**Background**

Pallet repair shops and packing lines turn empty wooden pallets over by hand, all day. Our customer, an integrator, wants a hand-guided pneumatic pallet turner to hang on overhead air balancers already on site. It must grip one long side of a pallet, lift it and turn it upside down. The integrator fits each tool to one station, or buys another make if ours won't adapt. The stations have compressed air but no electric supply.

**Goals**

- Handle EUR pallets up to 45 kg and turn them 180° within 5 s, on 6 bar.
- Hang within 5° of level once settled, empty and with the rated pallet.
- Keep the operator's grips 800 to 1,200 mm above the floor while the gripping height is anywhere from the floor to 1,000 mm.
- If the air fails, hold the pallet and its position. Never release a hanging pallet.
- Cost about €9,000 to make.

**Constraints**

- Volume: 40 a year, built to order.
- Balancer: lifts 95 kg in all, on 5 mm wire rope. Its coiled hose brings the supply, a line for the lift command and a line with the balancer's cylinder pressure.
- Pallet: 1,200 x 800 x 144 mm, boards 22 mm, openings 100 mm high, centre block 145 mm wide. Some are wet.
- Depth: 900 mm at most from front to back without a pallet, to pass between stacks.
- Operator: 400 N downward, midway between the grips.
- Proof test: 90 kg, static.
- Duty: 300 turns a day, indoors, in wood dust.
- Site work: levelling and adjustment for lighter pallets with hand tools; wearing parts from ordinary distributors.

We are a small builder of handling equipment with machining, sheet metal, welding, assembly and some printing. Regional suppliers offer castings, forgings, mouldings, extrusions, gears, heat treatment and coating.

## Design

### What the pallet does to the tool

The balancer lifts 95 kg, so a 45 kg pallet leaves 50 kg for the tool. The pallet weighs 441 N. Pushed up to the head, its centre lies 400 mm ahead of the head and 597 mm ahead of the mast's centre line. Three cases follow:

- **Level:** 441 N x 0.597 m = 263 N m bends the mast.
- **On edge:** the pallet's centre is 100 mm off the turn axis and asks 44 N m.
- **On edge, in the grip:** only friction holds the boards.

The frame is a C: beam above, mast behind, gripping head below. Two forks, 196 mm apart, pass each side of the 145 mm centre block.

### Choices at the limits

| Problem | Option | Result |
|---|---|---|
| Balance | Fixed hanger, halfway | About 7° out empty, 5 to 6° loaded (estimates) |
| | **Hanger sliding 280 mm** | About 3° empty, 1° loaded (estimates) |
| Slide drive | Rod cylinder | 680 mm long when out: tool about 1,010 mm deep, or the cylinder over the operator |
| | **Rodless cylinder** | Fits the 556 mm beam |
| Turn drive | Cylinder on a crank | No lever at either end of 180° |
| | Rack-type rotary unit | Even torque, but a dearer special purchase |
| | **Cylinder, rocker, 2:1 gear** | Lever never below 56 mm; standard cylinder |

The cost aim decides the last one.

### Keeping it level

I estimate the empty tool's centre of mass 45 mm ahead of the wire. A rated pallet moves the joint centre to 45 + 45/95 x 537 = 299 mm, and the slide follows for 280. A hand clamp on the rail sets the travel for lighter pallets.

Before the slide runs, the tool can hang about 13° nose down, which is the full tilt of the ball joint at the wire. Pulling it up that slope takes 932 N x sin 13° = 210 N. A 32 mm bore gives 483 N.

### Turning without a dead point

The head's shaft carries a 16-tooth pinion, driven by a 32-tooth gear on the rocker. The rocker therefore swings only 90°, on an 81 mm radius, for 115 mm of stroke. Its lever is longest at mid turn, where the pallet asks most.

- 63 mm bore, pulling: 1,682 N x 0.081 m / 2 = 68 N m, against 44.
- 50 mm bore: 990 N gives 40 N m, and stalls.

Two screws under the rocker end the turn inside the cylinder's 120 mm stroke and level the forks. A hydraulic damper controls the pallet when it is turned back and sinks.

The teeth carry up to 76 N m / 0.020 m = 3.8 kN on a 15 mm face, so I harden them. The shaft's bearings stand 55 mm apart and see about 6 kN in front and 5 kN behind. The 6207 and 6305 are rated about 15 and 11 kN static. The front one locates the shaft; the rear one floats.

### Holding wet boards on edge

The pallet's weight acts 339 mm ahead of the middle of the grip. With the forks 308 mm between centres, each grip resists 441 x 339 / 308 = 486 N, and with half the weight 534 N. An 80 mm bore gives 3.0 kN, about 2.4 after guide friction. Two faces at a friction of 0.2 then hold 965 N. A 63 mm bore would hold about 600, too close. Smooth jaws would leave a factor of 1.8 where a load held by friction asks 2, so theirs have milled teeth, 1.8 mm deep and 4 mm apart, that run square to the 486 N.

The mouth opens to 32 mm and can shut to 12. Each rod moves its jaw through a loose button; a 20 mm hardened post takes the tilting moment. If a board is caught by the jaw's tip alone, the jaw sees 3,016 N x 173 mm / 1,070 mm³ = 488 MPa beside its keeper's screw holes. S355 would yield, so the jaws are wear plate. Under the teeth 8.2 mm of it is left, which sees 3,016 x 113 / 897 = 380 MPa.

### A frame inside 50 kg

The mast is 50 x 40 x 2.5 tube. The rated load bends it to just under 60 MPa, and the turn cylinder, off to one side, adds up to 25 below its lug. The 30 x 40 arm sees about 80 MPa if it works without the beam. Each fork, 8 x 112 mm, sees (3,016 x 62 + 221 x 400) / 1,195 = 230 MPa at its root with the clamp's force at mid grip. A board caught by the jaw's tip alone gives 3,016 x 123 / 1,195 = 310 before the pallet is lifted, and lifting it so could bend a fork of S355. With the pallet that far out it sees (3,016 x 123 + 221 x 523) / 1,195 = 407 MPa, so the forks are S690 plate.

### Materials and processes for forty a year

No mould or casting pattern pays at this volume. Cut and welded steel also serves the cost aim.

| Pieces | Material | Process, and what it asks |
|---|---|---|
| Mast, arm, beam, handle arm | S355 tube | Sawn, drilled, welded; threads go into bosses, a strip or rivet nuts |
| Cheeks | S355, 20 mm | Laser-cut, milled; bored in line after welding |
| Head plates, forks, lug, rocker | S355; forks S690; folded sides S235 | Laser-cut; post seats reamed after welding |
| Jaws | Wear steel, 450 HB | Laser-cut, countersunk, teeth milled |
| Pinion shaft, rocker gear | 42CrMo4 | Turned, hobbed, induction hardened |
| Hub, swivel stem, rod buttons | 42CrMo4 | Turned |
| Swivel housing, manifold, button box | Aluminium 6061 | Milled from block |
| Cabinet | 5052 sheet; cover 304 | Laser-cut, folded, welded; cover screwed |
| Gear guard | PA12 | Powder printed |

Cylinders, damper, rails, brake, bearings, pivot bushes, jaw posts and valves are bought to common sizes.

### Hands at one height

The handle slides 955 mm on a ball rail behind the mast. An air-opened brake holds it. At 400 N the carriage sees about 100 N m against its 160.

### Air as power and logic

A cabinet on the mast holds the main valves. The coiled hose's three lines all connect at its lid, and a swaged terminal takes the 5 mm rope. Pressure switches read the wire's force from the balancer's line. Release passes only between 35 and 55 kg, so a hanging rated pallet or a broken signal line blocks it. The turn button works only with the jaws shut, and only while held.

Slack loops feed the cabinet over the slide's travel, the handle over its own, and the head over its half turn.

### Assembly and service

1. Weld, machine and coat the frame, beam, head and handle.
2. Bolt on the beam; fit rail, slide cylinder and hanger.
3. Mesh the gears by hand, with the shaft's key up and the rocker on its near stop; fit the guard from below.
4. Pin on the cylinder, screw on the damper, mount the head and level it.
5. Fit handle and valves, lay the hoses, and proof test.

The cabinet cover comes off with six screws. The turn cylinder comes off with two pins. A jaw's post comes out downward after one screw on top of the head.

### Check against the brief

| Target | Verdict |
|---|---|
| 45 kg through 180° at 6 bar | Met on torque: 68 against 44 N m at the worst angle |
| 5 s | To be tested; flow controls are set for 4 s |
| Level within 5° | To be tested; about 3° expected |
| Grips at 800 to 1,200 mm | Met: the bar reaches 1,064 mm with the forks on the floor, and comes down to 1,109 with them at 1,000 |
| Hold if air fails | Missed in part. Each jaw's cylinder has a pilot-operated check valve in its closing port, with a manual bleed to free a pallet once it has been set down; with only the lock valve on the head's wall, one torn tube could free both jaws. This hold is to be tested. The turn and slide have their check valves in the cabinet, and a torn tube in between frees that drive. Both cylinders must get such valves in their own ports too; room for them and for their pilot lines has to be worked out |
| No release while hanging | Missed in part: the jaws' manual bleeds bypass the pressure switch, and must get guards that only a tool opens. The switch is to be tested; it sits only 5 kg above the tool's weight |
| 95 kg on the wire | To be weighed: 50 + 45 leaves no margin. The pieces' masses have to be added up first, and what the missing parts weigh saved elsewhere |
| 900 mm deep | Met: about 800 |
| 400 N on the bar | Met with air (brake 1,050 N). Missed slightly without: the spring's 400 N also carries the handle. A second such brake must share the load: the springs then hold 2 x 400 = 800 N, and the handle can spare the travel it takes. Its place has to be worked out: above the carriage it hides the grease nipple, below the first brake it shuts in that one's air lines |
| 90 kg proof | To be tested; the forks come to about 300 MPa |
| EUR pallet, wet boards | Fits: 32 mm mouth for 22 mm boards, 8 mm forks and 10 mm jaws for the 100 mm openings, 196 mm for the 145 mm block. Grip to be tested. For a factor of 2 the jaws' teeth must reach a friction of 2 x 534 / 2,400 - 0.2 = 0.245, with the forks smooth at 0.2 |
| 300 turns a day | Not shown. The welds at the forks' roots see about 230 MPa at every grip, and S690 makes welds last no longer: at a usual weld class of 71 MPa for 2 million cycles they last 2,000,000 x (71 / 230)³ = 59,000 grips, or 196 days. The forks must be thicker there, and the buyer asked what life is wanted. Against wood dust the turning shaft's bearings are sealed and the rail carriages wiped; the jaw posts' bushes still need wipers |
| Site adjustment, spares | Adjustment met for the turn's ends and lighter pallets: stop screws and rail clamp. Nothing trims the empty tool lengthwise; room for a second rail clamp behind the carriage has to be worked out. Spares missed in part: pivot bushes and jaw posts are catalogue parts, where turned ones would have to come from us, but jaws and gears still do. Would the buyer accept those from us? |
| €9,000 | Not costed; standard cylinders and welded plate serve it, but the parts list has to be priced |

One weakness stays with the operator. A turning pallet sweeps about 625 mm around the axis, and nothing senses whether it has been lifted clear. The turn button's air must also pass a valve that opens only when it has; how that senses height has to be worked out.

The model below has neither this valve nor the second brake, nor check valves in the ports of the turn and slide cylinders, nor thicker fork roots, a second rail clamp, bleed guards or post wipers. All of them hold up its release, and with them the tool must still weigh no more than 50 kg.

design.py (build123d, millimetres) builds the pieces and their assembly, and ends with product, the parts list, where each made piece names the folder of its shop programs. Its other words: bodies: what moves as one, the first standing still; joins: how the copies of a body hold; joints: a tree, each at 0 in the pose drawn; stops: copies that meet at the end of a range; loops: pins that close a linkage; couples: gears, screws, belts and cables; cables: drawn only; order: each copy with the way it comes from, and how far; show: about six seconds of the product at work; stands: false if it is held, hung or bolted down; mounted: what a wall, door or bench holds; part_of: the larger machine; carries: the load of its use; yearly: how many are made in a year; spec: the ratings, loads, sizes and flows of such a product; drives: what moves each axis; tools: tool points with their payload. Part 1 of 5:

FILE: design.py
"""Hand-guided pneumatic pallet turner: 45 kg payload, 180 degree turn, 6 bar."""

import math

from build123d import *


# The forks point to -x, the operator stands at +x. The tool hangs on its wire with the forks on the floor.

X, Y, Z = (1, 0, 0), (0, 1, 0), (0, 0, 1)
MINUS_X, MINUS_Y, MINUS_Z = (-1, 0, 0), (0, -1, 0), (0, 0, -1)
ON = (Align.CENTER, Align.CENTER, Align.MIN)
UNDER = (Align.CENTER, Align.CENTER, Align.MAX)
SIDES = (-1, 1)


def grid(xs, ys):
    return [(x, y) for x in xs for y in ys]


def both(value):
    return (-value, value)


def polar(radius, angle):
    return (radius * math.cos(math.radians(angle)), radius * math.sin(math.radians(angle)))


def upright(angle):
    """A direction from +x toward +z."""
    x, z = polar(1, angle)
    return (x, 0, z)


# ---------------------------------------------------------------- threads and fasteners
PITCH = {3: 0.5, 4: 0.7, 5: 0.8, 6: 1, 8: 1.25, 10: 1.5, 12: 1.75}
TAP_DRILL = {3: 2.5, 4: 3.3, 5: 4.2, 6: 5, 8: 6.8, 10: 8.5, 12: 10.2}
CLEAR = {3: 3.4, 4: 4.5, 5: 5.5, 6: 6.6, 8: 9, 12: 13.5}
SINK = {4: 9, 5: 11.2, 6: 13.5, 8: 18}  # countersinks for ISO 10642
CAP_HEAD = {3: (5.5, 2.5), 4: (7, 3), 5: (8.5, 4), 6: (10, 5), 8: (13, 6), 12: (18, 10)}  # diameter, key
SUNK_KEY = {4: 2.5, 5: 3, 6: 4, 8: 5, 10: 6}
BUTTON_HEAD = {4: (7.6, 2.2), 5: (9.5, 2.75), 6: (10.5, 3.3), 8: (14, 4.4)}  # diameter, height
HEXAGON = {6: (10, 4)}  # across flats, height of a bolt's head
THIN_NUT = {6: (10, 3.2), 8: (13, 4), 12: (18, 6), 16: (24, 8)}  # ISO 4035: across flats, height
G18, G18_PITCH, G18_DRILL = 9.73, 0.907, 8.8  # ISO 228 G1/8 ports
G14, G14_PITCH = 13.16, 1.337  # ISO 228 G1/4 ports
G38, G38_PITCH = 16.66, 1.337  # ISO 228 G3/8 ports
DRILL_CONE = 0.3  # height of a 118 degree point, in diameters
RUN_OUT = 3  # pitches of drilled hole under a blind thread
LEAD_IN, SMALL_LEAD = 0.5, 0.3
PLATE = 10  # jaws, lug, brackets and rocker

# ---------------------------------------------------------------- mast and beam
MAST = (50, 40, 2.5)  # deep, wide, wall
MAST_FOOT, BEAM_Z = 160, 1480
MAST_BACK, MAST_SIDE = MAST[0] / 2, MAST[1] / 2
ARM = (30, 40, 2.5)  # the tube under the beam: wide, high, wall
ARM_END = -337
GUSSET, GUSSET_T, GUSSET_Y = 62, 4, 10  # a pair, one behind the other, welded into the arm's corners
MAST_CAP, MAST_CAP_Z = 4, BEAM_Z - 6  # welded into the mast's top, where the arm presses on it
BEAM = (35, 35, 2)
NUT_STRIP = (12, 6)  # tacked inside the beam for the rail's screws
BEAM_FRONT, BEAM_REAR = -472, 84
BEAM_TOP = BEAM_Z + BEAM[1]
END_PLATE_T = 5
END_PLATE = [(-25, 0), (22, 0), (34, 12), (86, 12), (86, 66), (40, 66), (28, 76), (-25, 76)]  # y, height over the beam's underside
STIRRUP_X = (-273, -112)
STIRRUP_T, STIRRUP_LEG, STIRRUP_BAR = 12, 7, 12
STIRRUP_PLAY, STIRRUP_GAP = 2, 0.25  # under the arm, for its tolerance and the coats; each side of the bare beam, for its tolerance
STIRRUP_BOLTS, STIRRUP_BOLT_L, ARM_HOLE = both(7), 60, 8  # they pass the arm's floor, which locks it lengthwise, and press inside its roof with 2 N m
STIRRUP_TOP = 12  # the legs lap this far up the beam
STIRRUP_DROP = ARM[1] + STIRRUP_PLAY + STIRRUP_BAR

# ---------------------------------------------------------------- suspension slide
SLIDE_TRAVEL = 280
WIRE_X = -15
RAIL_PITCH = 60
RAIL_20 = dict(width=20, height=17.5, waist=14.6, hole=6, head=9.5, sink=8.5)
CARRIAGE_20 = dict(top=30, gap=4.6, width=44, length=77.5, block=50.5, holes=grid(both(18), both(16)), thread=5, deep=6)
TOP_RAIL_X, TOP_RAIL_L, TOP_RAIL_END = -192, 540, 20
TOP_RAIL_HOLES = [TOP_RAIL_END - TOP_RAIL_L / 2 + RAIL_PITCH * k for k in range(9)]
TOP_RAIL_SCREWS = [TOP_RAIL_X + x for x in TOP_RAIL_HOLES]
HANGER_Z, HANGER_T = BEAM_TOP + CARRIAGE_20["top"], 12
HANGER_TOP = HANGER_Z + HANGER_T
HANGER, HANGER_EAR = (102, -26, 38), 11  # long, near edge, far edge
CHECK_VALVE_AT, CHECK_INLET, CHECK_OUTLET = (17, -36), (56, 0, 22), (9, 240, 20)  # from the wire; each port's height, angle about the valve's axis, and reach
HOSE_CLIP_AT, HOSE_CLIP_REACH, HOSE_CLIP_H = (40, 31), 14, 9
RODLESS = (52, 48)  # section of the 32 bore rodless cylinder, which is 250 longer than its stroke
RODLESS_BORE, RODLESS_STROKE, RODLESS_CAP = 32, 305, 26
RODLESS_Y, RODLESS_Z = 58, 1519
SHIM = 1  # chosen on assembly to fill what welding leaves between the end plates
RODLESS_L = BEAM_REAR - BEAM_FRONT - SHIM
PISTON_L = RODLESS_L - 2 * RODLESS_CAP - RODLESS_STROKE
SLIDER_X = BEAM_REAR - RODLESS_CAP - PISTON_L / 2
RODLESS_SCREWS = grid(both(18), both(16))
RODLESS_PORTS = both(9)
BRACKET_SCREW_X, BRACKET_Y, BRACKET_T = both(11), 31, 3
DRIVE_SLOT, DRIVE_FLOAT = 8.8, 1  # two screw heads on the slider stand in its open slots, free in y and z
SLIDER_TOP = HANGER_TOP - DRIVE_FLOAT - RODLESS_Z
STRIKER, STRIKER_X, STRIKER_PLAY = (10, 44, 25), -44.5, 1  # under the hanger's nose, clear of the carriage's end cap: it takes the blow of the stop
STRIKER_SCREWS, STRIKER_TAP = both(16.5), 10
STOP, STOP_SCREW_H, LEVER_STUD = (24, 60, 28), 12, 12  # a hand clamp for the size 20 rail, hooked into its waist: long, wide, top over the rail's foot
STOP_PAD, STOP_PAD_H = (40, 9, 8), 23.5
STOP_X = WIRE_X + STRIKER_X - STRIKER[0] / 2 - SLIDE_TRAVEL - STOP_PAD[2] - STOP[0] / 2

# swivel: the stem turns on a thrust bearing 51101 under a spherical plain bearing, so that a tilted tool bends neither stem nor wire
SWIVEL, SWIVEL_ROOF, SWIVEL_MOUTH, SWIVEL_ROOM = (64, 46, 38), 4, 23, 36
BALL, BALL_RING, BALL_SEAT, BALL_TILT = (14, 25.4, 19), (29, 13.5), 28.98, 13  # series K: bore, sphere, width; the ring's diameter and width; an N7 bore
BALL_Z = HANGER_TOP + SWIVEL[2] - SWIVEL_ROOF - BALL_RING[1] / 2
SWIVEL_BUSH = (12, 14, 17, 20, 1)  # bore, seat, length, flange, wall
THRUST = (12, 26, 9)
STEM_D, STEM_HEAD, STEM_L, STEM_THREAD = 11.96, (22, 5), 65, 29
STEM_Z = BALL_Z - BALL[2] / 2 - SWIVEL_BUSH[4] - THRUST[2] - STEM_HEAD[1]
TERMINAL_Z = STEM_Z + STEM_L - 20  # a lock nut is drawn up under it, so that the tool can't unscrew itself
TERMINAL_H = 140

# ---------------------------------------------------------------- turn: cylinder, rocker, 2:1 gear, shaft
TURN_Z = 44
MODULE, PINION_TEETH, GEAR_TEETH = 2.5, 16, 32
SHIFT, BACKLASH = 0.35, 0.1
CENTRES = MODULE * (PINION_TEETH + GEAR_TEETH) / 2
ROCKER_Z = TURN_Z + CENTRES
TURN_STROKE = 115  # the eye's rise, between the rocker's stops
ROCKER_SWING = 180 * PINION_TEETH / GEAR_TEETH
ROCKER_R = TURN_STROKE / 2 / math.sin(math.radians(ROCKER_SWING / 2))
EYE_Y, EYE_RISE = polar(ROCKER_R, ROCKER_SWING / 2)
ROCKER_X = 2
DRIVE_X = ROCKER_X + PLATE / 2
ROCKER_BAR, ROCKER_HUB_R, ROCKER_EYE_R, ROCKER_BOSS_R = 20, 25, 16, 13
ROCKER_BACK = 42  # its back rises from the bar this far from the pivot, clear of the floor of the clevis's slot
ROCKER_SCREWS, ROCKER_DOWEL, ROCKER_DOWEL_AT = both(27), (6, 20), 24
TURN_STOP_Y, TURN_STOP_DROP, TURN_STOP_L = 31, 50, 50  # an M8 screw under each arm of the rocker sets the forks level at that end of the turn
TURN_STOP_X, STOP_BLOCK, STOP_BLOCK_Z = 9.5, (16, 12, 17), 7  # welded to the rear cheek: wide, high, long
EYE_SEAT, LUG_SEAT = 20, 20
GEAR_X0, GEAR_X1, GEAR_HUB = -13.1, 18.1, 31.96  # 0.4 of end play to each welded cheek, 0.04 in the rocker's pilot bore
GEAR_PILOT = 32
GEAR_PHASE = 180 / GEAR_TEETH  # screws and dowel stand half a pitch off a tooth and the shaft's key on one: key up, the rocker lies on its near stop
ROCKER_BUSH = (20, 23, 11.5, 30, 1.5)  # pressed into the gear
PIN_D, PIN_HEAD = 19.96, (30, 6)  # 0.04 of play in the cheeks and bushes
PIN_SEAT = 20  # H7
CHEEK_T = 20
FRONT_CHEEK_X, REAR_CHEEK_X = -35, 20
FRONT_CHEEK = (88, -43, 112, 142)  # wide, bottom, shoulder and top over the turn axis
REAR_CHEEK = (82, -39, 110, 139)
REBATE_V = MAST_FOOT - TURN_Z
CHEEK_RIB, RELIEF_W, RELIEF_V = 34, 36, 41  # the inner faces are milled away on each side of a rib
FRONT_RELIEF, REAR_RELIEF = (130, 10), (106, 12)  # upper end, depth
FRONT_REBATE = FRONT_CHEEK_X + CHEEK_T + MAST_BACK
REAR_REBATE = MAST_BACK - REAR_CHEEK_X
LANE_Y, LANE_V, LANE_W = -47.5, -11, 20  # a lane in the rear cheek's inner face lets the rod's clevis by, wherever the stop screws are set: middle, lower centre, width
FRONT_BEARING, REAR_BEARING = (35, 72, 17), (25, 62, 17)  # 6207 and 6305
FRONT_SHOULDER, REAR_WINDOW, REAR_POCKET = 64, 31, 17.8
FRONT_SEAT, REAR_SEAT, JOURNAL_FIT = 72.02, 62.02, 0.01  # H7 bores that the outer rings slide into by hand, k6 journals
COVER_T, COVER_SCREWS = 4, grid(both(35), both(33))
GUARD_SCREW_V, GUARD_TAP, GUARD_WALL, GUARD_INSIDE, GUARD_WAIST = 22, 9, 2, 42.3, 36  # the waist lets the rod's clevis by
GUARD_BULGE, GUARD_SPAN, GUARD_DEPTH = (66, 44), (-34, 100), 16  # radius and its height; bottom and top; along the shaft
PINION_X0, PINION_X1, PINION_LEAD = FRONT_CHEEK_X + FRONT_BEARING[2], 9, 1.5  # the teeth mesh by hand 5 before the rear journal meets its bearing
SHAFT_FRONT, SHAFT_REAR, SHAFT_NECK, SHAFT_HUB_SEAT = -84, 36.8, 32, 34.97  # 0.03 of play in the hub
SHAFT_TAPS = ((12, 24), (8, 16))  # front and rear: thread, depth
KEY, KEY_X, KEY_SUNK, KEY_PROUD = (32, 10, 8), -63, 5, 3.3  # DIN 6885 A
SHAFT_CAP = (30, 7)
HUB_NOSE, HUB_FLANGE, HUB_BODY, HUB_END = 45.96, (86, 12), 52, -85  # 0.04 of play in the head's wall
HUB_PILOT = 46
HUB_SCREWS = [polar(35, angle) for angle in range(30, 360, 60)]
HUB_WASHER = (48, 6)

# ISO 15552 cylinder, 63 bore, with its MP2 swivel flange and ISO 8140 rod clevis
CYL_BORE, CYL_E, CYL_CAP, CYL_ROD, CYL_WH, CYL_COLLAR = 63, 75, 32, 20, 37, 45
CYL_STROKE = 120  # the rocker meets its stops in the cushions, before the piston meets a cap
CYL_SPARE = (CYL_STROKE - TURN_STROKE) / 2
CYL_BODY = 121 + CYL_STROKE
CYL_SCREWS = grid(both(28.25), both(28.25))
CYL_THREAD, CYL_ADJUST, CYL_PORT = (16, 1.5, 32), 3, 16  # the nut stands off the rod's shoulder, so that the clevis can be set both ways
COVER_BOLT = (12, 19, 50)  # head, its height, length over all
FLANGE_XD, FLANGE_T, FLANGE_GAP, FLANGE_WIDE, FLANGE_PIN = 32, 11, 40, 70, 16
CLEVIS_CE, CLEVIS_SIDE, CLEVIS_GAP, CLEVIS_PIN, PIN_GROOVE = 64, 32, 16, 16, 15.2
CYL_FRONT = FLANGE_XD + CYL_BODY  # these four count down from the upper pin
CYL_SHOULDER = CYL_FRONT + CYL_WH + CYL_STROKE - CYL_SPARE
CYL_NUT = CYL_SHOULDER + CYL_ADJUST
CYL_EYE = CYL_NUT + THIN_NUT[16][1] + CLEVIS_CE
LUG_Y = 66
CYL_LEAN = math.degrees(math.asin((LUG_Y - EYE_Y) / CYL_EYE))
LUG_Z = ROCKER_Z - EYE_RISE + polar(CYL_EYE, CYL_LEAN)[0]
CYL_TRAVEL = CYL_EYE - math.hypot(LUG_Y - EYE_Y, LUG_Z - ROCKER_Z - EYE_RISE)
LUG_R, LUG_EYE_R = 14, 17
LUG_SLOT = (10.4, 30.4, 2)  # one bar for cylinder and damper passes through the mast and is welded to both walls
PIVOT_BUSH = (FLANGE_PIN + 0.1, LUG_SEAT + 0.05, 15)  # bore, outside, length: one is pressed through the lug, one through the rocker's eye
LUG_COLLAR = (FLANGE_PIN + 0.1, 28, 12)  # one lies loose on the pin on each side of the lug, its set screw left out, and fills the swivel flange's gap
DAMPER_L = LUG_Z - ROCKER_Z - EYE_RISE
DAMPER_D, DAMPER_ROD, DAMPER_TOP, DAMPER_BODY = 35, 10, 34, 280
DAMPER_SPARE = 12.5  # of its stroke at each end
DAMPER_EYE = (22, 9.4, 10.1)
DAMPER_X = ROCKER_X + PLATE + 5

# ---------------------------------------------------------------- head
HEAD_FRONT, HEAD_REAR, HEAD_H, HEAD_HALF = -197, -45, 143, 208
HEAD_T, HEAD_TOP_T, HEAD_SIDE_T, FORK_T = 8, 6, 3, 8
HEAD_INSIDE, HEAD_ROOF = HEAD_REAR - HEAD_T, HEAD_H - HEAD_TOP_T
HEAD_BACK, HEAD_BEND, HEAD_EDGE = HEAD_REAR + HEAD_SIDE_T, 4, 1.5  # each side is folded round the back; the top's edges over the sides are broken
WALL_HALF, SEAM_Y = 110, 98  # the thick wall spans only the middle, and the sides lap onto it
NOTCH_X, NOTCH_HALF = -127, 97
JAW_Y, CLAMP_X, POST_X = 154, -147, -76
FORK_W, FORK_TIP, FORK_CLIP, FORK_HEEL = 112, -340, 20, -40  # 196 clear between the forks, for the 145 centre block of an EUR pallet
FORK_WINDOW, FORK_WINDOW_X = (70, 76, 16), 14  # from the cylinder's axis; the keeper's screws are reached through it
WEB_Y, WEB_BACK, WEB_FOOT = 102, -125, (35, 55)  # inner face, front of the upright, heights of the foot
RIB, RIB_NOSE, RIB_TAIL = (36, WEB_FOOT[0] - FORK_T, 6), 12, 10  # long, high, thick; its level top and its low end
JAW_W, JAW_TIP, JAW_CLIP, JAW_HEEL = 80, -320, 23, -55
JAW_LEAD, FORK_LEAD, LEAD_ANGLE = 4, 3, 20  # bevels at the tips open the 32 mouth to 39 for a 22 board
JAW_GROOVES, GROOVE_DEPTH = range(-156, -59, 4), 1.8  # from the cylinder's axis; 90 degree grooves across the jaw leave its teeth
CLAMP_E, CLAMP_BORE, CLAMP_STROKE, CLAMP_CAP, CLAMP_WH, CLAMP_ROD = 95.5, 80, 20, 18, 10, 20  # ISO 21287; it shuts the mouth to 12
CLAMP_L = 54 + CLAMP_STROKE
CLAMP_SCREWS, CLAMP_SINK, CLAMP_HOLE = grid(both(36), both(36)), 20, 12  # for DIN 7991 M10
CLAMP_PORTS = (11, CLAMP_L - 11)
CLAMP_ENDS = ((14, 34), (12, 19))  # the check valve in the closing port and the elbow in the opening one: diameter and height of the end with the 4 mm connector
# the rod only pushes on the jaw, by a crowned button that lies loose in a keeper: the post takes all of the jaw's moment
ROD_BUTTON, BUTTON_CROWN, ROD_STUD, STUD_RELIEF = (30, 3), 200, 14, (9.4, 3)  # diameter, height; the relief's diameter and width
PIN_HOLES, PIN_HOLE = both(12), 3  # for a pin spanner
KEEPER, KEEPER_ROOM, KEEPER_BORE, KEEPER_SCREWS = (56, 10), (32, 3.5), 22.5, grid([0], both(22))
JAW_TOP = HEAD_ROOF - CLAMP_L - CLAMP_WH - ROD_BUTTON[1]
POST_D, POST_TAP, POST_SEAT, POST_PASS = 19.96, (8, 16), 20, 24  # a screw through the head's top draws the post up against it
PAD, PAD_RUN_OUT = (40, 36, 12), 24  # the reamer ends in a countersink under the head's top
PAD_Z = HEAD_ROOF - PAD[2]
SLIDER = (40, 50, 72)
SLIDER_SCREWS, SLIDER_TAP = grid(both(12), both(18)), 18
POST_BUSH = (20, 23, 20)  # pressed into the slider; 0.04 of play on the post
HEAD_HOSE_AT = (-86, 108)
LOCK_VALVE, LOCK_VALVE_Z, LOCK_VALVE_SCREWS = (34, 84, 24), 112, both(37)
LOCK_OUTLETS, LOCK_INLETS, LOCK_BLEED = (10, -10), both(8), -11

# ---------------------------------------------------------------- handle
RAIL_15 = dict(width=15, height=13, waist=11, hole=4.5, head=7.5, sink=5.3)
CARRIAGE_15 = dict(top=28, gap=3, width=34, length=64.4, block=48, holes=grid(both(13), both(13)), thread=4, deep=5)
BOSS, BOSS_VENT = (15, 10), 6  # one is welded to the mast under each of the rail's screws, over a hole that the tap runs out in
HANDLE_RAIL_X, HANDLE_RAIL_Z, HANDLE_RAIL_L = MAST_BACK + BOSS[1], 786, 1160
HANDLE_RAIL_HOLES = [RAIL_PITCH * k for k in range(-9, 10)]
BOSS_Z = [HANDLE_RAIL_Z + s for s in HANDLE_RAIL_HOLES]
HANDLE_X, HANDLE_Z = HANDLE_RAIL_X + CARRIAGE_15["top"], 705
HANDLE_T, HANDLE_FLANGE_T, CONTROL_T = 12, 6, 8
HANDLE_PLATE = (60, -95, 42)  # wide, bottom and top from the arm's axis
HANDLE_CARRIAGE_V, BRAKE_V = 7, -70
BRAKE, BRAKE_SCREWS = (40, -17, 38), grid(both(12), both(12))  # long, near side, far side
BRAKE_PORTS, BRAKE_PORT_L = [(31, 21), (21, 12)], 14  # air opens it at the first, and adds to its spring at the second
HANDLE_STOP_L, HANDLE_STOP_OUT, HANDLE_STOP_TAP = 45, 31, 18  # a bolt in the plate's lower edge meets the buffer before the button box meets the floor
HANDLE_FLANGE, HANDLE_SCREWS = 60, grid(both(22), both(22))
HANDLE_TUBE = (30, 30, 1.5)
BAR_X, BAR_Z, BAR_D, BAR_WALL, BAR_L = 283, 466, 25, 1.5, 496
SLEEVE, SLEEVE_SCREWS, SADDLE_RISE = (36, 25.2, 84), both(30), 12
GRIP_L, GRIP_END, GRIP_BORE = 105, 3, 23.7
TILT = 30  # the controls lean toward the operator; u runs down their face, n out of it
BAR_CAP = (44, 20, 17)  # long, wide, over the bar's axis
BAR_CAP_GAP, BAR_CAP_SCREWS = 2.5, both(17.5)
BOX_U, BOX_N, BOX_DEEP, BOX_Y = (-60, 51), (-79, -BAR_D / 2), 54, -85
BOX_WALL, BOX_ROOF, BOX_R, LID_T = 3, 10, 6, 3
BOX_SCREWS = grid((BOX_U[0] + 6, BOX_U[1] - 6), (BOX_N[0] + 6, BOX_N[1] - 5.5))
BUTTON_NECK, BUTTON_HOLE, BUTTON_STROKE, BUTTON_STEM = (16, 1, 5), 16.2, 2.5, 8  # 16 mm operators: the neck's thread, and its length in the valve
# u, n and depth in the box; the cap's diameter
BUTTONS = {"Grip": ((32, BOX_N[1], 42), 15, 6.5), "Release": ((32, BOX_N[1], 14), 15, 10), "Turn": ((-41, BOX_N[1], 27), 24, 8.5), "Stop": ((BOX_U[1], -53, 28), 24, 0)}
BUTTON_VALVE, BUTTON_PORTS = (20, 13, 20), {"in": -5, "out": 5}
DISTRIBUTOR, DISTRIBUTOR_U = (20, 12, 45), -9  # under the box's roof: along u, along n, deep
DISTRIBUTOR_PORTS = {"supply": (-5, 39), "Grip": (5, 39), "Stop": (5, 25), "Release": (5, 11), "regulator": (-5, 25)}
DISTRIBUTOR_N = BOX_N[1] - BOX_ROOF - DISTRIBUTOR[1] / 2 - 0.5
BOX_HOSE, BOX_TUBE, BOX_VENT = (-31, -61), (6, -66), (-33, 27)  # u and n; the vent's n and depth
CONTROL_U, CONTROL_W, CONTROL_Y, CONTROL_TAB = (-68, 26), 46, 108, (-22, -54)  # the tab's end and far edge
REGULATOR_U, REGULATOR_THREAD = -43, (20, 1.5)
REGULATOR, REGULATOR_PORTS, REGULATOR_BOSS, REGULATOR_OUTLET = (42, 42), (-10, -28), 25, -32
BRAKE_VALVE, BRAKE_VALVE_AT, BRAKE_VALVE_SCREWS = (44, 24, 25), (-45, -40), both(15)
BRAKE_VALVE_PORTS = {"supply": (0, 18), "open": (5.5, 8), "hold": (-5.5, 8)}
BUFFER, BUFFER_X, BUFFER_STUD = (20, 25), 72, 18  # the lower stud is long, and carries the hose guide
STOP_BRACKET_W, STOP_BRACKET_END = 30, 87
STOP_BRACKET_Z = (TURN_Z + REAR_CHEEK[3], 1370)
HANDLE_DOWN = STOP_BRACKET_Z[0] + PLATE + BUFFER[1] - HANDLE_Z - HANDLE_PLATE[1] + HANDLE_STOP_OUT + HEXAGON[6][1]
HANDLE_UP = STOP_BRACKET_Z[1] - BUFFER[1] - HANDLE_Z - HANDLE_PLATE[2]
GUIDE_POST, GUIDE_REACH = (12, 33), 32
GUIDE_Z = STOP_BRACKET_Z[0] - GUIDE_POST[1]

# ---------------------------------------------------------------- valve cabinet
SHEET, SHEET_R, COVER_SHEET = 1.5, 2, 0.8
COVER_EDGE = 0.2  # the cover's cut edges are broken on both faces
RIVET_NUT, CLINCH_NUT = (7, 11, 10, 1), (5.4, 1.4, 7.9, 2)  # shank, its length, head, its height: M5 in the mast, M4 in the back's flanges
BACK_HOLE = 11  # clears a rivet nut's head; the valve plate clamps the back
CABINET_X, CABINET_W, CABINET_D = -1.5, 104, 103.5
CABINET_Z, CABINET_H, CABINET_FLANGE = 1112, 310, 32
CABINET_TOP = CABINET_Z + CABINET_H
LID_LIP, LID_PLAY = 13, 0.4
LID_W = CABINET_W + 2 * (COVER_SHEET + LID_PLAY + SHEET)
LID_D = CABINET_D + COVER_SHEET + LID_PLAY + SHEET
COVER_SCREW_Z, COVER_SCREW_Y = (1133, 1267, 1401), -42
CABINET_SCREW_Z = (1136, 1262, 1398)
VALVE_PLATE = (92, 284, 6)
VALVE_FACE = -MAST_SIDE - SHEET - VALVE_PLATE[2]
MANIFOLD, MANIFOLD_Z = (80, 90, 20), 1200
MANIFOLD_SCREWS = grid(both(32), both(38))
GALLERIES = (-18, 0, 18)  # exhaust 5, supply 1, exhaust 3
VALVE_X = {"Turn": -28.5, "Slide": -9.5, "Clamp": 9.5, "Dump": 28.5}
VALVE, VALVE_SPACER, VALVE_SCREWS, VALVE_WORK, VALVE_PILOT = (18, 64, 24), 14, both(28), both(7), both(19)
MANIFOLD_PORT, MANIFOLD_TAP, VALVE_TAP = 4, 7.5, 9
FILTER, FILTER_AT, FILTER_SCREWS, FILTER_PORT, FILTER_TAKE_OFF = (40, 40, 40), (16, 1336), both(14), 11, grid(both(13), [-12])
LOGIC, LOGIC_SCREWS, LOGIC_PORTS = (19, 48, 25), both(19.5), {"third": -10, "in": 0, "out": 10}  # the signal valves stand side by side on the plate
FLIP_FLOP_AT, SWITCHES = (-36, 1276), {"Load": (-16, 1276), "Set-down": (-36, 1342), "Line": (-16, 1342)}
BRANCH, BRANCH_PITCH = (6, 14), 9  # plug-in branches for 4 mm tube: the stem's length in its connector, the body's height
COLLAR = 6  # a built-in push-in connector stands out this far
SLEEVE_HOLE, HEAD_HOLE, TURN_HOLE = (31, -68), (35, -104), (-9, -64)  # in the floor
SUPPLY_HOLE, PILOT_HOLE, LOAD_HOLE, SLIDE_HOLE = (16, -83.5), (-25, -83.5), (-25, -58), (36, -46)  # in the lid
LARGE_GROMMET, SMALL_GROMMET, TUBE_GROMMET = (25, 19), (16, 12), (8, 4.5)  # hole, bore
TIES = {995: [(12, -26.5, 12), (20, -41, 19)], 835: [(-6, -26.5, 12), (8, -26.5, 12), (-11, -42, 19)]}  # height: x, y and diameter of each hose
STRAP_X, STRAP_HOSES = 189, [(-6, -23.5, 16), (9, -21.5, 12)]
DROP_TIE_Z, DROP_TIE_OUT, DROP_TIE = 547, 12.6, (16, 4, 19)  # the hose's height and its middle off the drop; the hose, and its base's thickness and side

# push-in elbows: thread, hexagon, body, height of the tube, reach, tube
ELBOW_4, ELBOW_6, ELBOW_8 = (G18, 13, 10, 11, 17, 4), (G18, 13, 12, 12, 19, 6), (G14, 16, 15, 15.5, 23.5, 8)
THROTTLE, UNION_H = (G38, 19, 16, 15.5, 24, 6), (14, 28)  # a bulkhead union's length below and above its seat
BULKHEAD = (G14, 17, 17, 50, 30, 12)


# ================================================================ features that many pieces share
def tapped(d, depth):
    """The room of a blind thread, from z = 0 down: full thread, run-out and the drill's point."""
    core, floor = TAP_DRILL[d] / 2, depth + RUN_OUT * PITCH[d]
    with BuildPart() as hole:
        with BuildSketch(Plane.XZ):
            Polygon((0, 0), (0, -floor - 2 * core * DRILL_CONE), (core, -floor), (core, -depth), (d / 2, -depth), (d / 2, 0), align=None)
        revolve(axis=Axis.Z)
    return hole.part


def seat(d, *mouths):
    """The room of a through bore about z with a lead-in at each mouth (z, way out)."""
    with BuildPart() as bore:
        Cylinder(d / 2, 4 * CHEEK_T)
        with Locations(*[Plane((0, 0, z), z_dir=way) for z, way in mouths]):
            Cone(d / 2, d / 2 + LEAD_IN, LEAD_IN, align=UNDER)
    return bore.part


def tube_section(size):
    w, h, wall = size
    with BuildSketch() as section:
        RectangleRounded(w, h, 2 * wall)
        RectangleRounded(w - 2 * wall, h - 2 * wall, wall, mode=Mode.SUBTRACT)
    return section.sketch


def outline(corners, radius):
    with BuildSketch() as shape:
        with BuildLine():
            FilletPolyline(*corners, radius=radius, close=True)
        make_face()
    return shape.sketch


def half_section(profile):
    """A turned piece's outline (radius, z), ready to revolve about z."""
    with BuildSketch(Plane.XZ) as shape:
        with BuildLine():
            Polyline(*profile, close=True)
        make_face()
    return shape.sketch


def hexagon(across):
    with BuildSketch(mode=Mode.PRIVATE) as shape:
        RegularPolygon(across / 2, 6, major_radius=False)
    return shape.sketch


def tip_radius(teeth, shift):
    return MODULE * (teeth / 2 + 1 + shift)


def gear_outline(teeth, shift):
    """20 degree involute teeth, the first centred on +x."""
    pressure, pitch = math.radians(20), MODULE * teeth / 2
    base, tip = pitch * math.cos(pressure), tip_radius(teeth, shift)
    root = tip - 2.25 * MODULE
    thickness = MODULE * (math.pi / 2 + 2 * shift * math.tan(pressure)) - BACKLASH

    def half_angle(r):
        roll = math.acos(min(base / r, 1))
        return math.degrees(thickness / (2 * pitch) + math.tan(pressure) - pressure - math.tan(roll) + roll)

    start = max(base, root)
    radii = [start + (tip - start) * (k / 5) ** 1.5 for k in range(6)]
    with BuildSketch() as wheel:
        with BuildLine():
            for k in range(teeth):
                middle, step = 360 * k / teeth, 360 / teeth
                for side in SIDES:
                    Spline(*[polar(r, middle + side * half_angle(r)) for r in radii])
                    Line(polar(root, middle + side * half_angle(root)), polar(start, middle + side * half_angle(start)))
                ThreePointArc(polar(tip, middle - half_angle(tip)), polar(tip, middle), polar(tip, middle + half_angle(tip)))
                ThreePointArc(polar(root, middle + half_angle(root)), polar(root, middle + step / 2), polar(root, middle + step - half_angle(root)))
        make_face()
    return wheel.sketch


def channel_section(width, depth, sheet):
    """A folded U, its back on y = 0 and its legs toward +y."""
    with BuildSketch() as section:
        with Locations((0, depth)):
            RectangleRounded(width, 2 * depth, SHEET_R + sheet)
            RectangleRounded(width - 2 * sheet, 2 * (depth - sheet), SHEET_R, mode=Mode.SUBTRACT)
            Rectangle(width, depth, align=(Align.CENTER, Align.MIN), mode=Mode.SUBTRACT)
    return section.sketch


# ================================================================ frame
MAST_HOLES = [z - MAST_FOOT for z in CABINET_SCREW_Z]
MAST_VENTS = [z - MAST_FOOT for z in BOSS_Z]
ARM_HOLES = [(y, -ARM[1] / 2, x - ARM_END) for x, y in grid(STIRRUP_X, STIRRUP_BOLTS)]


def make_mast():
    with BuildPart() as mast:
        extrude(tube_section(MAST), amount=BEAM_Z - MAST_FOOT)
        with Locations(*[Plane((0, -MAST_SIDE, z), z_dir=MINUS_Y) for z in MAST_HOLES]):
            Cylinder(RIVET_NUT[0] / 2, 2 * MAST[2], align=UNDER, mode=Mode.SUBTRACT)
        with Locations(*[Plane((MAST_BACK, 0, z), z_dir=X) for z in MAST_VENTS]):
            Cylinder(BOSS_VENT / 2, 2 * MAST[2], align=UNDER, mode=Mode.SUBTRACT)
        with BuildSketch(Plane.XZ):
            with Locations((DRIVE_X, LUG_Z - MAST_FOOT)):
                RectangleRounded(*LUG_SLOT)
        extrude(amount=MAST[1], both=True, mode=Mode.SUBTRACT)
    return mast.part


def make_mast_cap():
    deep, wide, wall = MAST
    with BuildPart() as cap:
        with BuildSketch():
            RectangleRounded(deep - 2 * wall, wide - 2 * wall, wall)
        extrude(amount=MAST_CAP)
    return cap.part


def make_arm():
    with BuildPart() as arm:
        extrude(tube_section(ARM), amount=-ARM_END - MAST_BACK)
        with Locations(*[Plane(place, z_dir=MINUS_Y) for place in ARM_HOLES]):
            Cylinder(ARM_HOLE / 2, 2 * ARM[2], align=UNDER, mode=Mode.SUBTRACT)
    return arm.part


def make_gusset():
    with BuildPart() as gusset:
        with BuildSketch():
            Polygon((0, -6), (-6, 0), (-GUSSET, 0), (-GUSSET, -4), (-4, -GUSSET), (0, -GUSSET), align=None)  # the corner clears the weld
        extrude(amount=GUSSET_T)
    return gusset.part


def cheek_outline(size):
    wide, bottom, shoulder, top = size
    right = [(wide / 2, bottom), (wide / 2, shoulder), (MAST_SIDE - 2, top)]
    return outline(right + [(-u, v) for u, v in reversed(right)], 4)


def cheek_reliefs(top):
    """One each side of the rib, running out past the cheek's edge."""
    with BuildSketch() as reliefs:
        with Locations(*[(side * (CHEEK_RIB + RELIEF_W) / 2, RELIEF_V) for side in SIDES]):
            RectangleRounded(RELIEF_W, top - RELIEF_V, 7, align=(Align.CENTER, Align.MIN))
    return reliefs.sketch


def make_front_cheek():
    with BuildPart() as cheek:
        extrude(cheek_outline(FRONT_CHEEK), amount=CHEEK_T)
        with Locations((0, REBATE_V, CHEEK_T)):  # the mast sits in the rebate
            Box(FRONT_CHEEK[0], FRONT_CHEEK[3], FRONT_REBATE, align=(Align.CENTER, Align.MIN, Align.MAX), mode=Mode.SUBTRACT)
        extrude(Pos(0, 0, CHEEK_T) * cheek_reliefs(FRONT_RELIEF[0]), amount=-FRONT_RELIEF[1], mode=Mode.SUBTRACT)
        Cylinder(FRONT_SEAT / 2, FRONT_BEARING[2], align=ON, mode=Mode.SUBTRACT)
        chamfer(cheek.edges().filter_by(GeomType.CIRCLE).group_by(Axis.Z)[0].sort_by(SortBy.RADIUS)[-1], LEAD_IN)
        Hole(FRONT_SHOULDER / 2)
        with Locations((0, CENTRES)):
            add(seat(PIN_SEAT, (CHEEK_T, Z)), mode=Mode.SUBTRACT)
        with Locations(*COVER_SCREWS):
            Hole(5 / 2)
        with Locations(*[Plane((side * FRONT_CHEEK[0] / 2, GUARD_SCREW_V, CHEEK_T / 2), z_dir=(side, 0, 0)) for side in SIDES]):
            add(tapped(4, GUARD_TAP), mode=Mode.SUBTRACT)
    return cheek.part


def make_rear_cheek():
    with BuildPart() as cheek:
        extrude(cheek_outline(REAR_CHEEK), amount=CHEEK_T)
        with Locations((0, REBATE_V, 0)):
            Box(REAR_CHEEK[0], REAR_CHEEK[3], REAR_REBATE, align=(Align.CENTER, Align.MIN, Align.MIN), mode=Mode.SUBTRACT)
        with BuildSketch():
            SlotCenterPoint((LANE_Y, REBATE_V), (LANE_Y, LANE_V), LANE_W)
        extrude(amount=REAR_REBATE, mode=Mode.SUBTRACT)
        extrude(cheek_reliefs(REAR_RELIEF[0]), amount=REAR_RELIEF[1], mode=Mode.SUBTRACT)
        Cylinder(REAR_SEAT / 2, REAR_POCKET, align=ON, mode=Mode.SUBTRACT)  # the outer ring floats in it, so that only the front bearing locates the shaft
        chamfer(cheek.edges().filter_by(GeomType.CIRCLE).group_by(Axis.Z)[0].sort_by(SortBy.RADIUS)[-1], LEAD_IN)
        Hole(REAR_WINDOW / 2)
        with Locations((0, CENTRES)):
            add(seat(PIN_SEAT, (CHEEK_T, Z)), mode=Mode.SUBTRACT)
    return cheek.part


def make_cylinder_lug():
    """About the cylinder's pin; its narrow end goes through the mast and carries the damper."""
    with BuildPart() as bar:
        with BuildSketch():
            SlotCenterPoint(((LUG_Y + EYE_Y) / 2, 0), (0, 0), 2 * LUG_R)
            Circle(LUG_EYE_R)
        extrude(amount=PLATE)
        fillet(bar.edges().filter_by(Axis.Z).filter_by(lambda e: 0 < e.center().X < LUG_EYE_R), 8)
        add(seat(LUG_SEAT, (0, MINUS_Z), (PLATE, Z)), mode=Mode.SUBTRACT)
        with Locations((LUG_Y + EYE_Y, 0)):
            Hole(8 / 2)
    return bar.part


STOP_BLOCK_TAP = REAR_CHEEK_X - TURN_STOP_X  # from its welded end


def make_stop_block():
    with BuildPart() as block:
        Box(*STOP_BLOCK, align=ON)
        with Locations(Plane((0, 0, STOP_BLOCK_TAP), z_dir=Y)):
            Hole(8 / 2)
    return block.part


def make_stop_bracket():
    with BuildPart() as bracket:
        with BuildSketch():
            with Locations((MAST_BACK - BUFFER_X, 0)):
                Rectangle(STOP_BRACKET_END - MAST_BACK, STOP_BRACKET_W, align=(Align.MIN, Align.CENTER))
        extrude(amount=PLATE)
        fillet(bracket.edges().filter_by(Axis.Z).group_by(Axis.X)[-1], 8)
        Hole(6 / 2)
    return bracket.part


# ================================================================ beam and suspension
BEAM_HOLES = [x - BEAM_FRONT for x in TOP_RAIL_SCREWS]
END_PLATE_HOLES = [(RODLESS_Y + y, RODLESS_Z - BEAM_Z + z) for y, z in RODLESS_SCREWS]
HANGER_TAPS = [(SLIDER_X - WIRE_X + x, BRACKET_Y) for x in BRACKET_SCREW_X] + [HOSE_CLIP_AT]
BRACKET_HOLES = grid(BRACKET_SCREW_X, [BRACKET_Y - RODLESS_Y])
HANGER_HOLES = CARRIAGE_20["holes"] + grid([STRIKER_X], STRIKER_SCREWS)


def make_beam():
    with BuildPart() as beam:
        extrude(tube_section(BEAM), amount=BEAM_REAR - BEAM_FRONT)
        with Locations(*[Plane((0, BEAM[1] / 2, z), z_dir=Y) for z in BEAM_HOLES]):
            Cylinder(CLEAR[5] / 2, 2 * BEAM[2], align=UNDER, mode=Mode.SUBTRACT)
    return beam.part


def make_nut_strip():
    with BuildPart() as strip:
        Box(*NUT_STRIP, TOP_RAIL_L)
        with Locations(*[Plane((0, 0, z), z_dir=Y) for z in TOP_RAIL_HOLES]):
            Hole(5 / 2)
    return strip.part


def make_cylinder_shim():
    with BuildPart() as shim:
        with BuildSketch():
            RectangleRounded(*RODLESS, 3)
            with Locations(*RODLESS_SCREWS):
                Circle(CLEAR[6] / 2, mode=Mode.SUBTRACT)
        extrude(amount=SHIM)
    return shim.part


def end_plate(face, way):
    with BuildPart() as plate:
        extrude(outline(END_PLATE, 3), amount=END_PLATE_T, dir=Z)
        with Locations(*[Plane((y, z, face), z_dir=way) for y, z in END_PLATE_HOLES]):
            CounterSinkHole(CLEAR[6] / 2, SINK[6] / 2, counter_sink_angle=90)
    return plate.part


def make_front_end_plate():
    return end_plate(0, MINUS_Z)


def make_rear_end_plate():
    return end_plate(END_PLATE_T, Z)


def make_stirrup():
    """Laid against one flank of the beam over a gauge block, and welded to both; its two bolts press the arm up against the beam."""
    inside = BEAM[0] / 2 + STIRRUP_GAP
    with BuildPart() as stirrup:
        with BuildSketch():
            with Locations((0, STIRRUP_TOP)):
                RectangleRounded(2 * (inside + STIRRUP_LEG), STIRRUP_TOP + STIRRUP_DROP, 3, align=(Align.CENTER, Align.MAX))
            with Locations((0, STIRRUP_BAR - STIRRUP_DROP)):
                RectangleRounded(2 * inside, 2 * STIRRUP_DROP, 4, align=(Align.CENTER, Align.MIN), mode=Mode.SUBTRACT)
        extrude(amount=STIRRUP_T)
        with Locations(*[Plane((y, -STIRRUP_DROP, STIRRUP_T / 2), z_dir=MINUS_Y) for y in STIRRUP_BOLTS]):
            Cylinder(6 / 2, STIRRUP_BAR, align=UNDER, mode=Mode.SUBTRACT)
    return stirrup.part


def make_hanger_plate():
    length, near, far = HANGER
    with BuildPart() as plate:
        with BuildSketch():
            with Locations((0, (near + far) / 2)):
                RectangleRounded(length, far - near, 3)
            with Locations(CHECK_VALVE_AT):  # an ear for the non-return valve
                Circle(HANGER_EAR)
                Rectangle(2 * HANGER_EAR, -CHECK_VALVE_AT[1], align=(Align.CENTER, Align.MIN))
        extrude(amount=HANGER_T)
        with Locations(*HANGER_HOLES):
            Hole(CLEAR[5] / 2)
        with Locations(*HANGER_TAPS):
            Hole(5 / 2)
        with Locations(CHECK_VALVE_AT):
            Hole(8 / 2)
    return plate.part


def make_drive_bracket():
    with BuildPart() as bracket:
        with BuildSketch():
            with Locations((0, (BRACKET_Y - RODLESS_Y) / 2 + 1.5)):
                RectangleRounded(48, RODLESS_Y - BRACKET_Y + 14, 3)
            with Locations(*grid(BRACKET_SCREW_X, [0])):
                SlotCenterPoint((0, DRIVE_SLOT), (0, -1.5), DRIVE_SLOT, mode=Mode.SUBTRACT)
        extrude(amount=BRACKET_T)
        with Locations(*BRACKET_HOLES):
            Hole(CLEAR[5] / 2)
    return bracket.part


SWIVEL_DEPTH = SWIVEL[2] - SWIVEL_ROOF - BALL_RING[1]


def make_swivel_housing():
    """Its mouth is narrower than the ball and the thrust bearing, so that the tool stays on the stem if the ring fails."""
    with BuildPart() as housing:
        Box(*SWIVEL, align=ON)
        Cylinder(SWIVEL_ROOM / 2, SWIVEL_DEPTH, align=ON, mode=Mode.SUBTRACT)
        Cylinder(BALL_SEAT / 2, SWIVEL[2] - SWIVEL_ROOF, align=ON, mode=Mode.SUBTRACT)
        Hole(SWIVEL_MOUTH / 2)
        rims = housing.edges().filter_by(GeomType.CIRCLE).group_by(Axis.Z)
        chamfer([rims[1].sort_by(SortBy.RADIUS)[0], rims[-1][0]], LEAD_IN)
        with Locations(*CARRIAGE_20["holes"]):
            Hole(CLEAR[5] / 2)
    return housing.part


STEM_PROFILE = [(0, 0), (STEM_HEAD[0] / 2, 0), (STEM_HEAD[0] / 2, STEM_HEAD[1]), (STEM_D / 2, STEM_HEAD[1]),
                (STEM_D / 2, STEM_L - 1), (STEM_D / 2 - 1, STEM_L), (0, STEM_L)]  # M12 at the top


def make_swivel_stem():
    with BuildPart() as stem:
        revolve(half_section(STEM_PROFILE), axis=Axis.Z)
    return stem.part


def make_striker():
    """Straddles the rail; its upper edge lies on y = 0."""
    thick, wide, high = STRIKER
    with BuildPart() as striker:
        with BuildSketch():
            Rectangle(wide, high, align=(Align.CENTER, Align.MAX))
            with Locations((0, RAIL_20["height"] + STRIKER_PLAY - CARRIAGE_20["top"])):
                RectangleRounded(RAIL_20["width"] + 2 * STRIKER_PLAY, high, 1.5, align=(Align.CENTER, Align.MAX), mode=Mode.SUBTRACT)
        extrude(amount=thick)
        with Locations(*[Plane((y, 0, thick / 2), z_dir=Y) for y in STRIKER_SCREWS]):
            add(tapped(5, STRIKER_TAP), mode=Mode.SUBTRACT)
    return striker.part


# ================================================================ turn drive; z of these pieces is x of the tool
def turned(steps, lead=LEAD_IN):
    """The outline of a shaft from its steps (diameter, from, to), with a lead-in at both ends."""
    line = [corner for d, z0, z1 in steps for corner in ((d / 2, z0), (d / 2, z1))]
    (r0, z0), (r1, z1) = line[0], line[-1]
    return [(0, z0), (r0 - lead, z0), (r0, z0 + lead), *line[1:-1], (r1, z1 - lead), (r1 - lead, z1), (0, z1)]


def lead_in_bore(part, diameter):
    """The mouths of a through bore about z."""
    rims = part.edges().filter_by(GeomType.CIRCLE).filter_by(lambda e: abs(e.radius - diameter / 2) < 0.001 and e.arc_center.X ** 2 + e.arc_center.Y ** 2 < 0.001)
    return rims.group_by(Axis.Z)[0] + rims.group_by(Axis.Z)[-1]


SHAFT_STEPS = [(SHAFT_HUB_SEAT, SHAFT_FRONT, FRONT_CHEEK_X), (FRONT_BEARING[0] + JOURNAL_FIT, FRONT_CHEEK_X, PINION_X0),
               (2 * tip_radius(PINION_TEETH, SHIFT), PINION_X0, PINION_X1), (SHAFT_NECK, PINION_X1, REAR_CHEEK_X), (REAR_BEARING[0] + JOURNAL_FIT, REAR_CHEEK_X, SHAFT_REAR)]
GEAR_STEPS = [(2 * tip_radius(GEAR_TEETH, -SHIFT), GEAR_X0, ROCKER_X), (GEAR_HUB, ROCKER_X, GEAR_X1)]
GEAR_SCREWS, GEAR_DOWEL = [polar(r, GEAR_PHASE) for r in ROCKER_SCREWS], polar(ROCKER_DOWEL_AT, 90 + GEAR_PHASE)
PIN_NECK = REAR_CHEEK_X + CHEEK_T + 0.6  # the screw draws the pin's end onto the cover, and leaves the cheeks unsqueezed
PIN_STEPS = [(PIN_D, FRONT_CHEEK_X, PIN_NECK), (PIN_HEAD[0], PIN_NECK, PIN_NECK + PIN_HEAD[1])]
HUB_STEPS = [(HUB_BODY, HUB_END, HEAD_INSIDE - HUB_FLANGE[1]), (HUB_FLANGE[0], HEAD_INSIDE - HUB_FLANGE[1], HEAD_INSIDE), (HUB_NOSE, HEAD_INSIDE, FRONT_CHEEK_X)]
PIN_TAP, PIN_SOCKET = (8, 16), (8, 5, 1.5)  # a hexagon socket in its head holds it while its screw is tightened: key, depth, corner radius


def make_pinion_shaft():
    with BuildPart() as shaft:
        revolve(half_section(turned(SHAFT_STEPS)), axis=Axis.Z)
        chamfer(shaft.edges().filter_by(GeomType.CIRCLE).group_by(SortBy.RADIUS)[-1].sort_by(Axis.Z)[-1], PINION_LEAD)
        with BuildSketch(Plane.XY.offset(PINION_X0)):
            Circle(tip_radius(PINION_TEETH, SHIFT) + 1)
            add(gear_outline(PINION_TEETH, SHIFT), mode=Mode.SUBTRACT)
        extrude(amount=PINION_X1 - PINION_X0, mode=Mode.SUBTRACT)
        with BuildSketch(Plane((FRONT_BEARING[0] / 2 - KEY_SUNK, 0, KEY_X), x_dir=Z, z_dir=X)):
            SlotOverall(KEY[0], KEY[1])
        extrude(amount=KEY[2], mode=Mode.SUBTRACT)
        for (d, depth), z, way in zip(SHAFT_TAPS, (SHAFT_FRONT, SHAFT_REAR), (MINUS_Z, Z)):
            with Locations(Plane((0, 0, z), z_dir=way)):
                add(tapped(d, depth), mode=Mode.SUBTRACT)
    return shaft.part

def make_rocker_gear():
    with BuildPart() as gear:
        revolve(half_section(turned(GEAR_STEPS)), axis=Axis.Z)
        Hole(ROCKER_BUSH[1] / 2)
        chamfer(lead_in_bore(gear, ROCKER_BUSH[1]), LEAD_IN)
        with BuildSketch(Plane.XY.offset(GEAR_X0)):
            Circle(tip_radius(GEAR_TEETH, -SHIFT) + 1)
            add(gear_outline(GEAR_TEETH, -SHIFT), mode=Mode.SUBTRACT)
        extrude(amount=ROCKER_X - GEAR_X0, mode=Mode.SUBTRACT)
        with Locations(*GEAR_SCREWS):
            Hole(8 / 2)
        with Locations(GEAR_DOWEL):
            Hole(ROCKER_DOWEL[0] / 2)
    return gear.part


def make_rocker():
    """The cylinder pulls on its -x eye, the damper on its +x eye. The pad under each arm lies flat on its stop screw at that end of the turn."""
    pad = [Vector(TURN_STOP_Y + y, -TURN_STOP_DROP).rotate(Axis.Z, ROCKER_SWING / 2) for y in (7, -5)]
    right = [(10, -ROCKER_HUB_R), (32, pad[1].Y), (pad[1].X, pad[1].Y), (pad[0].X, pad[0].Y), (ROCKER_BACK, ROCKER_BAR / 2), (10, ROCKER_HUB_R)]
    with BuildPart() as rocker:
        with BuildSketch():
            Rectangle(2 * ROCKER_R, ROCKER_BAR)
            Polygon(*right, *[(-x, y) for x, y in reversed(right)], align=None)
            with Locations((-ROCKER_R, 0)):
                Circle(ROCKER_EYE_R)
            with Locations((ROCKER_R, 0)):
                Circle(ROCKER_BOSS_R)
            with Locations((0, ROCKER_DOWEL_AT - 2)):
                Circle(ROCKER_BAR / 2)
        extrude(amount=PLATE)
        fillet(rocker.edges().filter_by(Axis.Z).filter_by(lambda e: abs(e.center().Y) > 1 and abs(e.center().X) > 20), 3)
        add(seat(GEAR_PILOT, (0, MINUS_Z)), mode=Mode.SUBTRACT)
        with Locations((-ROCKER_R, 0)):
            add(seat(EYE_SEAT, (0, MINUS_Z), (PLATE, Z)), mode=Mode.SUBTRACT)
        with Locations((ROCKER_R, 0)):
            Hole(8 / 2)
        with Locations((0, ROCKER_DOWEL_AT)):
            Hole(ROCKER_DOWEL[0] / 2)
        with Locations(*[(x, 0, PLATE) for x in ROCKER_SCREWS]):
            CounterSinkHole(CLEAR[8] / 2, SINK[8] / 2, counter_sink_angle=90)
    return rocker.part


def make_rocker_pin():
    with BuildPart() as pin:
        revolve(half_section(turned(PIN_STEPS, 1)), axis=Axis.Z)
        with Locations(Plane((0, 0, PIN_STEPS[0][1]), z_dir=MINUS_Z)):
            add(tapped(*PIN_TAP), mode=Mode.SUBTRACT)
        with BuildSketch(Plane.XY.offset(PIN_STEPS[1][2])) as socket:
            add(hexagon(PIN_SOCKET[0]))
            fillet(socket.vertices(), PIN_SOCKET[2])
        extrude(amount=-PIN_SOCKET[1], mode=Mode.SUBTRACT)
    return pin.part


def make_bearing_cover():
    wide, bottom = FRONT_CHEEK[:2]
    right = [(wide / 2, bottom), (wide / 2, -bottom), (14, CENTRES + 14)]
    with BuildPart() as cover:
        extrude(outline(right + [(-u, v) for u, v in reversed(right)], 4), amount=COVER_T)
        Hole(FRONT_SHOULDER / 2)
        with Locations(*COVER_SCREWS):
            Hole(CLEAR[5] / 2)
        with Locations((0, CENTRES)):
            Hole(CLEAR[8] / 2)
    return cover.part


def make_shaft_cap():
    with BuildPart() as cap:
        revolve(half_section(turned([(SHAFT_CAP[0], 0, SHAFT_CAP[1])])), axis=Axis.Z)
        with Locations((0, 0, SHAFT_CAP[1])):
            CounterSinkHole(CLEAR[8] / 2, SINK[8] / 2, counter_sink_angle=90)
    return cap.part


def make_hub():
    with BuildPart() as hub:
        revolve(half_section(turned(HUB_STEPS)), axis=Axis.Z)
        Hole(FRONT_BEARING[0] / 2)
        chamfer(lead_in_bore(hub, FRONT_BEARING[0]), LEAD_IN)
        with Locations((0, 0, HUB_END)):
            Box(FRONT_BEARING[0] / 2 + KEY_PROUD, KEY[1], FRONT_CHEEK_X - HUB_END, align=(Align.MIN, Align.CENTER, Align.MIN), mode=Mode.SUBTRACT)
        with Locations(*HUB_SCREWS):
            Hole(CLEAR[8] / 2)
    return hub.part


def make_hub_washer():
    with BuildPart() as washer:
        Cylinder(HUB_WASHER[0] / 2, HUB_WASHER[1], align=ON)
        Hole(CLEAR[12] / 2)
    return washer.part


def make_gear_guard():
    """Slides up round the gears, against the front cheek's inner face."""
    bottom, top = GUARD_SPAN
    edge = FRONT_CHEEK[0] / 2
    with BuildPart() as guard:
        with BuildSketch():
            with Locations((0, GUARD_BULGE[1])):
                Circle(GUARD_BULGE[0])
            Rectangle(2 * GUARD_BULGE[0], 4 * top, align=(Align.MAX, Align.CENTER), mode=Mode.SUBTRACT)
            for wall, mode in ((GUARD_WALL, Mode.ADD), (0, Mode.SUBTRACT)):
                with Locations((-GUARD_WAIST - wall, bottom + GUARD_WALL - wall)):
                    Rectangle(GUARD_WAIST + GUARD_INSIDE + 2 * wall, CENTRES - bottom, align=Align.MIN, mode=mode)
                with Locations((0, CENTRES)):
                    Circle(GUARD_INSIDE + wall, mode=mode)
                    Rectangle(2 * (GUARD_INSIDE + wall), top - CENTRES if wall else top, align=(Align.CENTER, Align.MIN), mode=mode)
        extrude(amount=GUARD_DEPTH)
        with BuildSketch():  # the bulge is hollow
            with Locations((0, GUARD_BULGE[1])):
                Circle(GUARD_BULGE[0] - GUARD_WALL)
            with Locations((edge + 3, 0)):
                Rectangle(4 * top, 4 * top, align=(Align.MAX, Align.CENTER), mode=Mode.SUBTRACT)
        extrude(amount=GUARD_DEPTH - GUARD_WALL, mode=Mode.SUBTRACT)
        for side, inside in zip(SIDES, (GUARD_WAIST, GUARD_INSIDE)):  # an ear on each edge of the cheek
            with Locations((side * (edge + 1.25), GUARD_SCREW_V, -6.5)):
                Box(2.5, 22, 20)
            with Locations((side * (edge + 2.5 + inside) / 2, GUARD_SCREW_V, 1.75)):
                Box(edge + 2.5 - inside, 22, 3.5)
        with Locations(Plane((0, GUARD_SCREW_V, -CHEEK_T / 2), z_dir=X)):
            Cylinder(CLEAR[4] / 2, 2 * edge + 6, mode=Mode.SUBTRACT)
    return guard.part


# ================================================================ head
TOP_SCREWS = [(CLAMP_X + x, side * JAW_Y + y) for side in SIDES for x, y in CLAMP_SCREWS]
WALL_HUB_TAPS = [(-v, u) for u, v in HUB_SCREWS]
WALL_VALVE_TAPS = [(y, LOCK_VALVE_Z - TURN_Z) for y in LOCK_VALVE_SCREWS]
JAW_SINKS = [(POST_X - CLAMP_X + x, y) for x, y in SLIDER_SCREWS]


def make_head_wall():
    with BuildPart() as wall:
        with BuildSketch():
            with Locations((0, FORK_T - TURN_Z)):
                Rectangle(2 * WALL_HALF, HEAD_ROOF - FORK_T, align=(Align.CENTER, Align.MIN))
            with Locations((0, -TURN_Z)):  # the tongue between the forks
                Rectangle(2 * JAW_Y - FORK_W, FORK_T, align=(Align.CENTER, Align.MIN))
        extrude(amount=HEAD_T)
        add(seat(HUB_PILOT, (0, MINUS_Z)), mode=Mode.SUBTRACT)
        with Locations(*WALL_HUB_TAPS):
            Hole(8 / 2)
        with Locations(*WALL_VALVE_TAPS):
            Hole(4 / 2)
        with Locations((HEAD_HOSE_AT[0], HEAD_HOSE_AT[1] - TURN_Z)):
            Hole(SMALL_GROMMET[0] / 2)
    return wall.part


def make_head_top():
    near = [(HEAD_BACK, -HEAD_HALF), (HEAD_FRONT, -HEAD_HALF), (HEAD_FRONT, -NOTCH_HALF), (NOTCH_X, -NOTCH_HALF)]
    with BuildPart() as top:
        with BuildSketch() as plan:
            Polygon(*near, *[(x, -y) for x, y in reversed(near)], align=None)
            back, *others = reversed(plan.vertices().group_by(Axis.X))
            fillet(back, HEAD_BEND + HEAD_SIDE_T)
            fillet([corner for corners in others for corner in corners], 2)
        extrude(amount=HEAD_TOP_T, dir=Z)
        for side in SIDES:
            split(bisect_by=Plane((0, side * HEAD_HALF, HEAD_TOP_T - HEAD_EDGE), z_dir=(0, -side, -1)))
        with Locations(*[(x, y, HEAD_TOP_T) for x, y in TOP_SCREWS]):
            CounterSinkHole(CLAMP_HOLE / 2, CLAMP_SINK / 2, counter_sink_angle=90)
        with Locations(*[(POST_X, side * JAW_Y, HEAD_TOP_T) for side in SIDES]):
            CounterSinkHole(CLEAR[8] / 2, SINK[8] / 2, counter_sink_angle=90)
    return top.part


SIDE_LEGS, SIDE_H = (HEAD_BACK - HEAD_FRONT, HEAD_HALF - SEAM_Y), HEAD_ROOF - FORK_T


def make_head_side():
    """An angle about its outer corner: the side along x, the back along y."""
    with BuildPart() as side:
        with BuildSketch() as section:
            Rectangle(*SIDE_LEGS, align=Align.MIN)
            with Locations((HEAD_SIDE_T, HEAD_SIDE_T)):
                Rectangle(*SIDE_LEGS, align=Align.MIN, mode=Mode.SUBTRACT)
            fillet(section.vertices().sort_by_distance((HEAD_SIDE_T, HEAD_SIDE_T, 0))[0], HEAD_BEND)
            fillet(section.vertices().sort_by_distance((0, 0, 0))[0], HEAD_BEND + HEAD_SIDE_T)
        extrude(amount=SIDE_H / 2, both=True)
    return side.part


def make_head_web():
    """Ties the inner edge of a fork to the top, so that the clamp can't twist it open."""
    with BuildPart() as web:
        with BuildSketch():
            Polygon((HEAD_FRONT, FORK_T), (HEAD_INSIDE, FORK_T), (HEAD_INSIDE, HEAD_ROOF), (WEB_BACK, HEAD_ROOF), (WEB_BACK, WEB_FOOT[1]), (HEAD_FRONT, WEB_FOOT[0]), align=None)
        extrude(amount=HEAD_SIDE_T)
        fillet(web.edges().filter_by(Axis.Z).sort_by_distance((WEB_BACK, WEB_FOOT[1], 0))[0], 12)
    return web.part
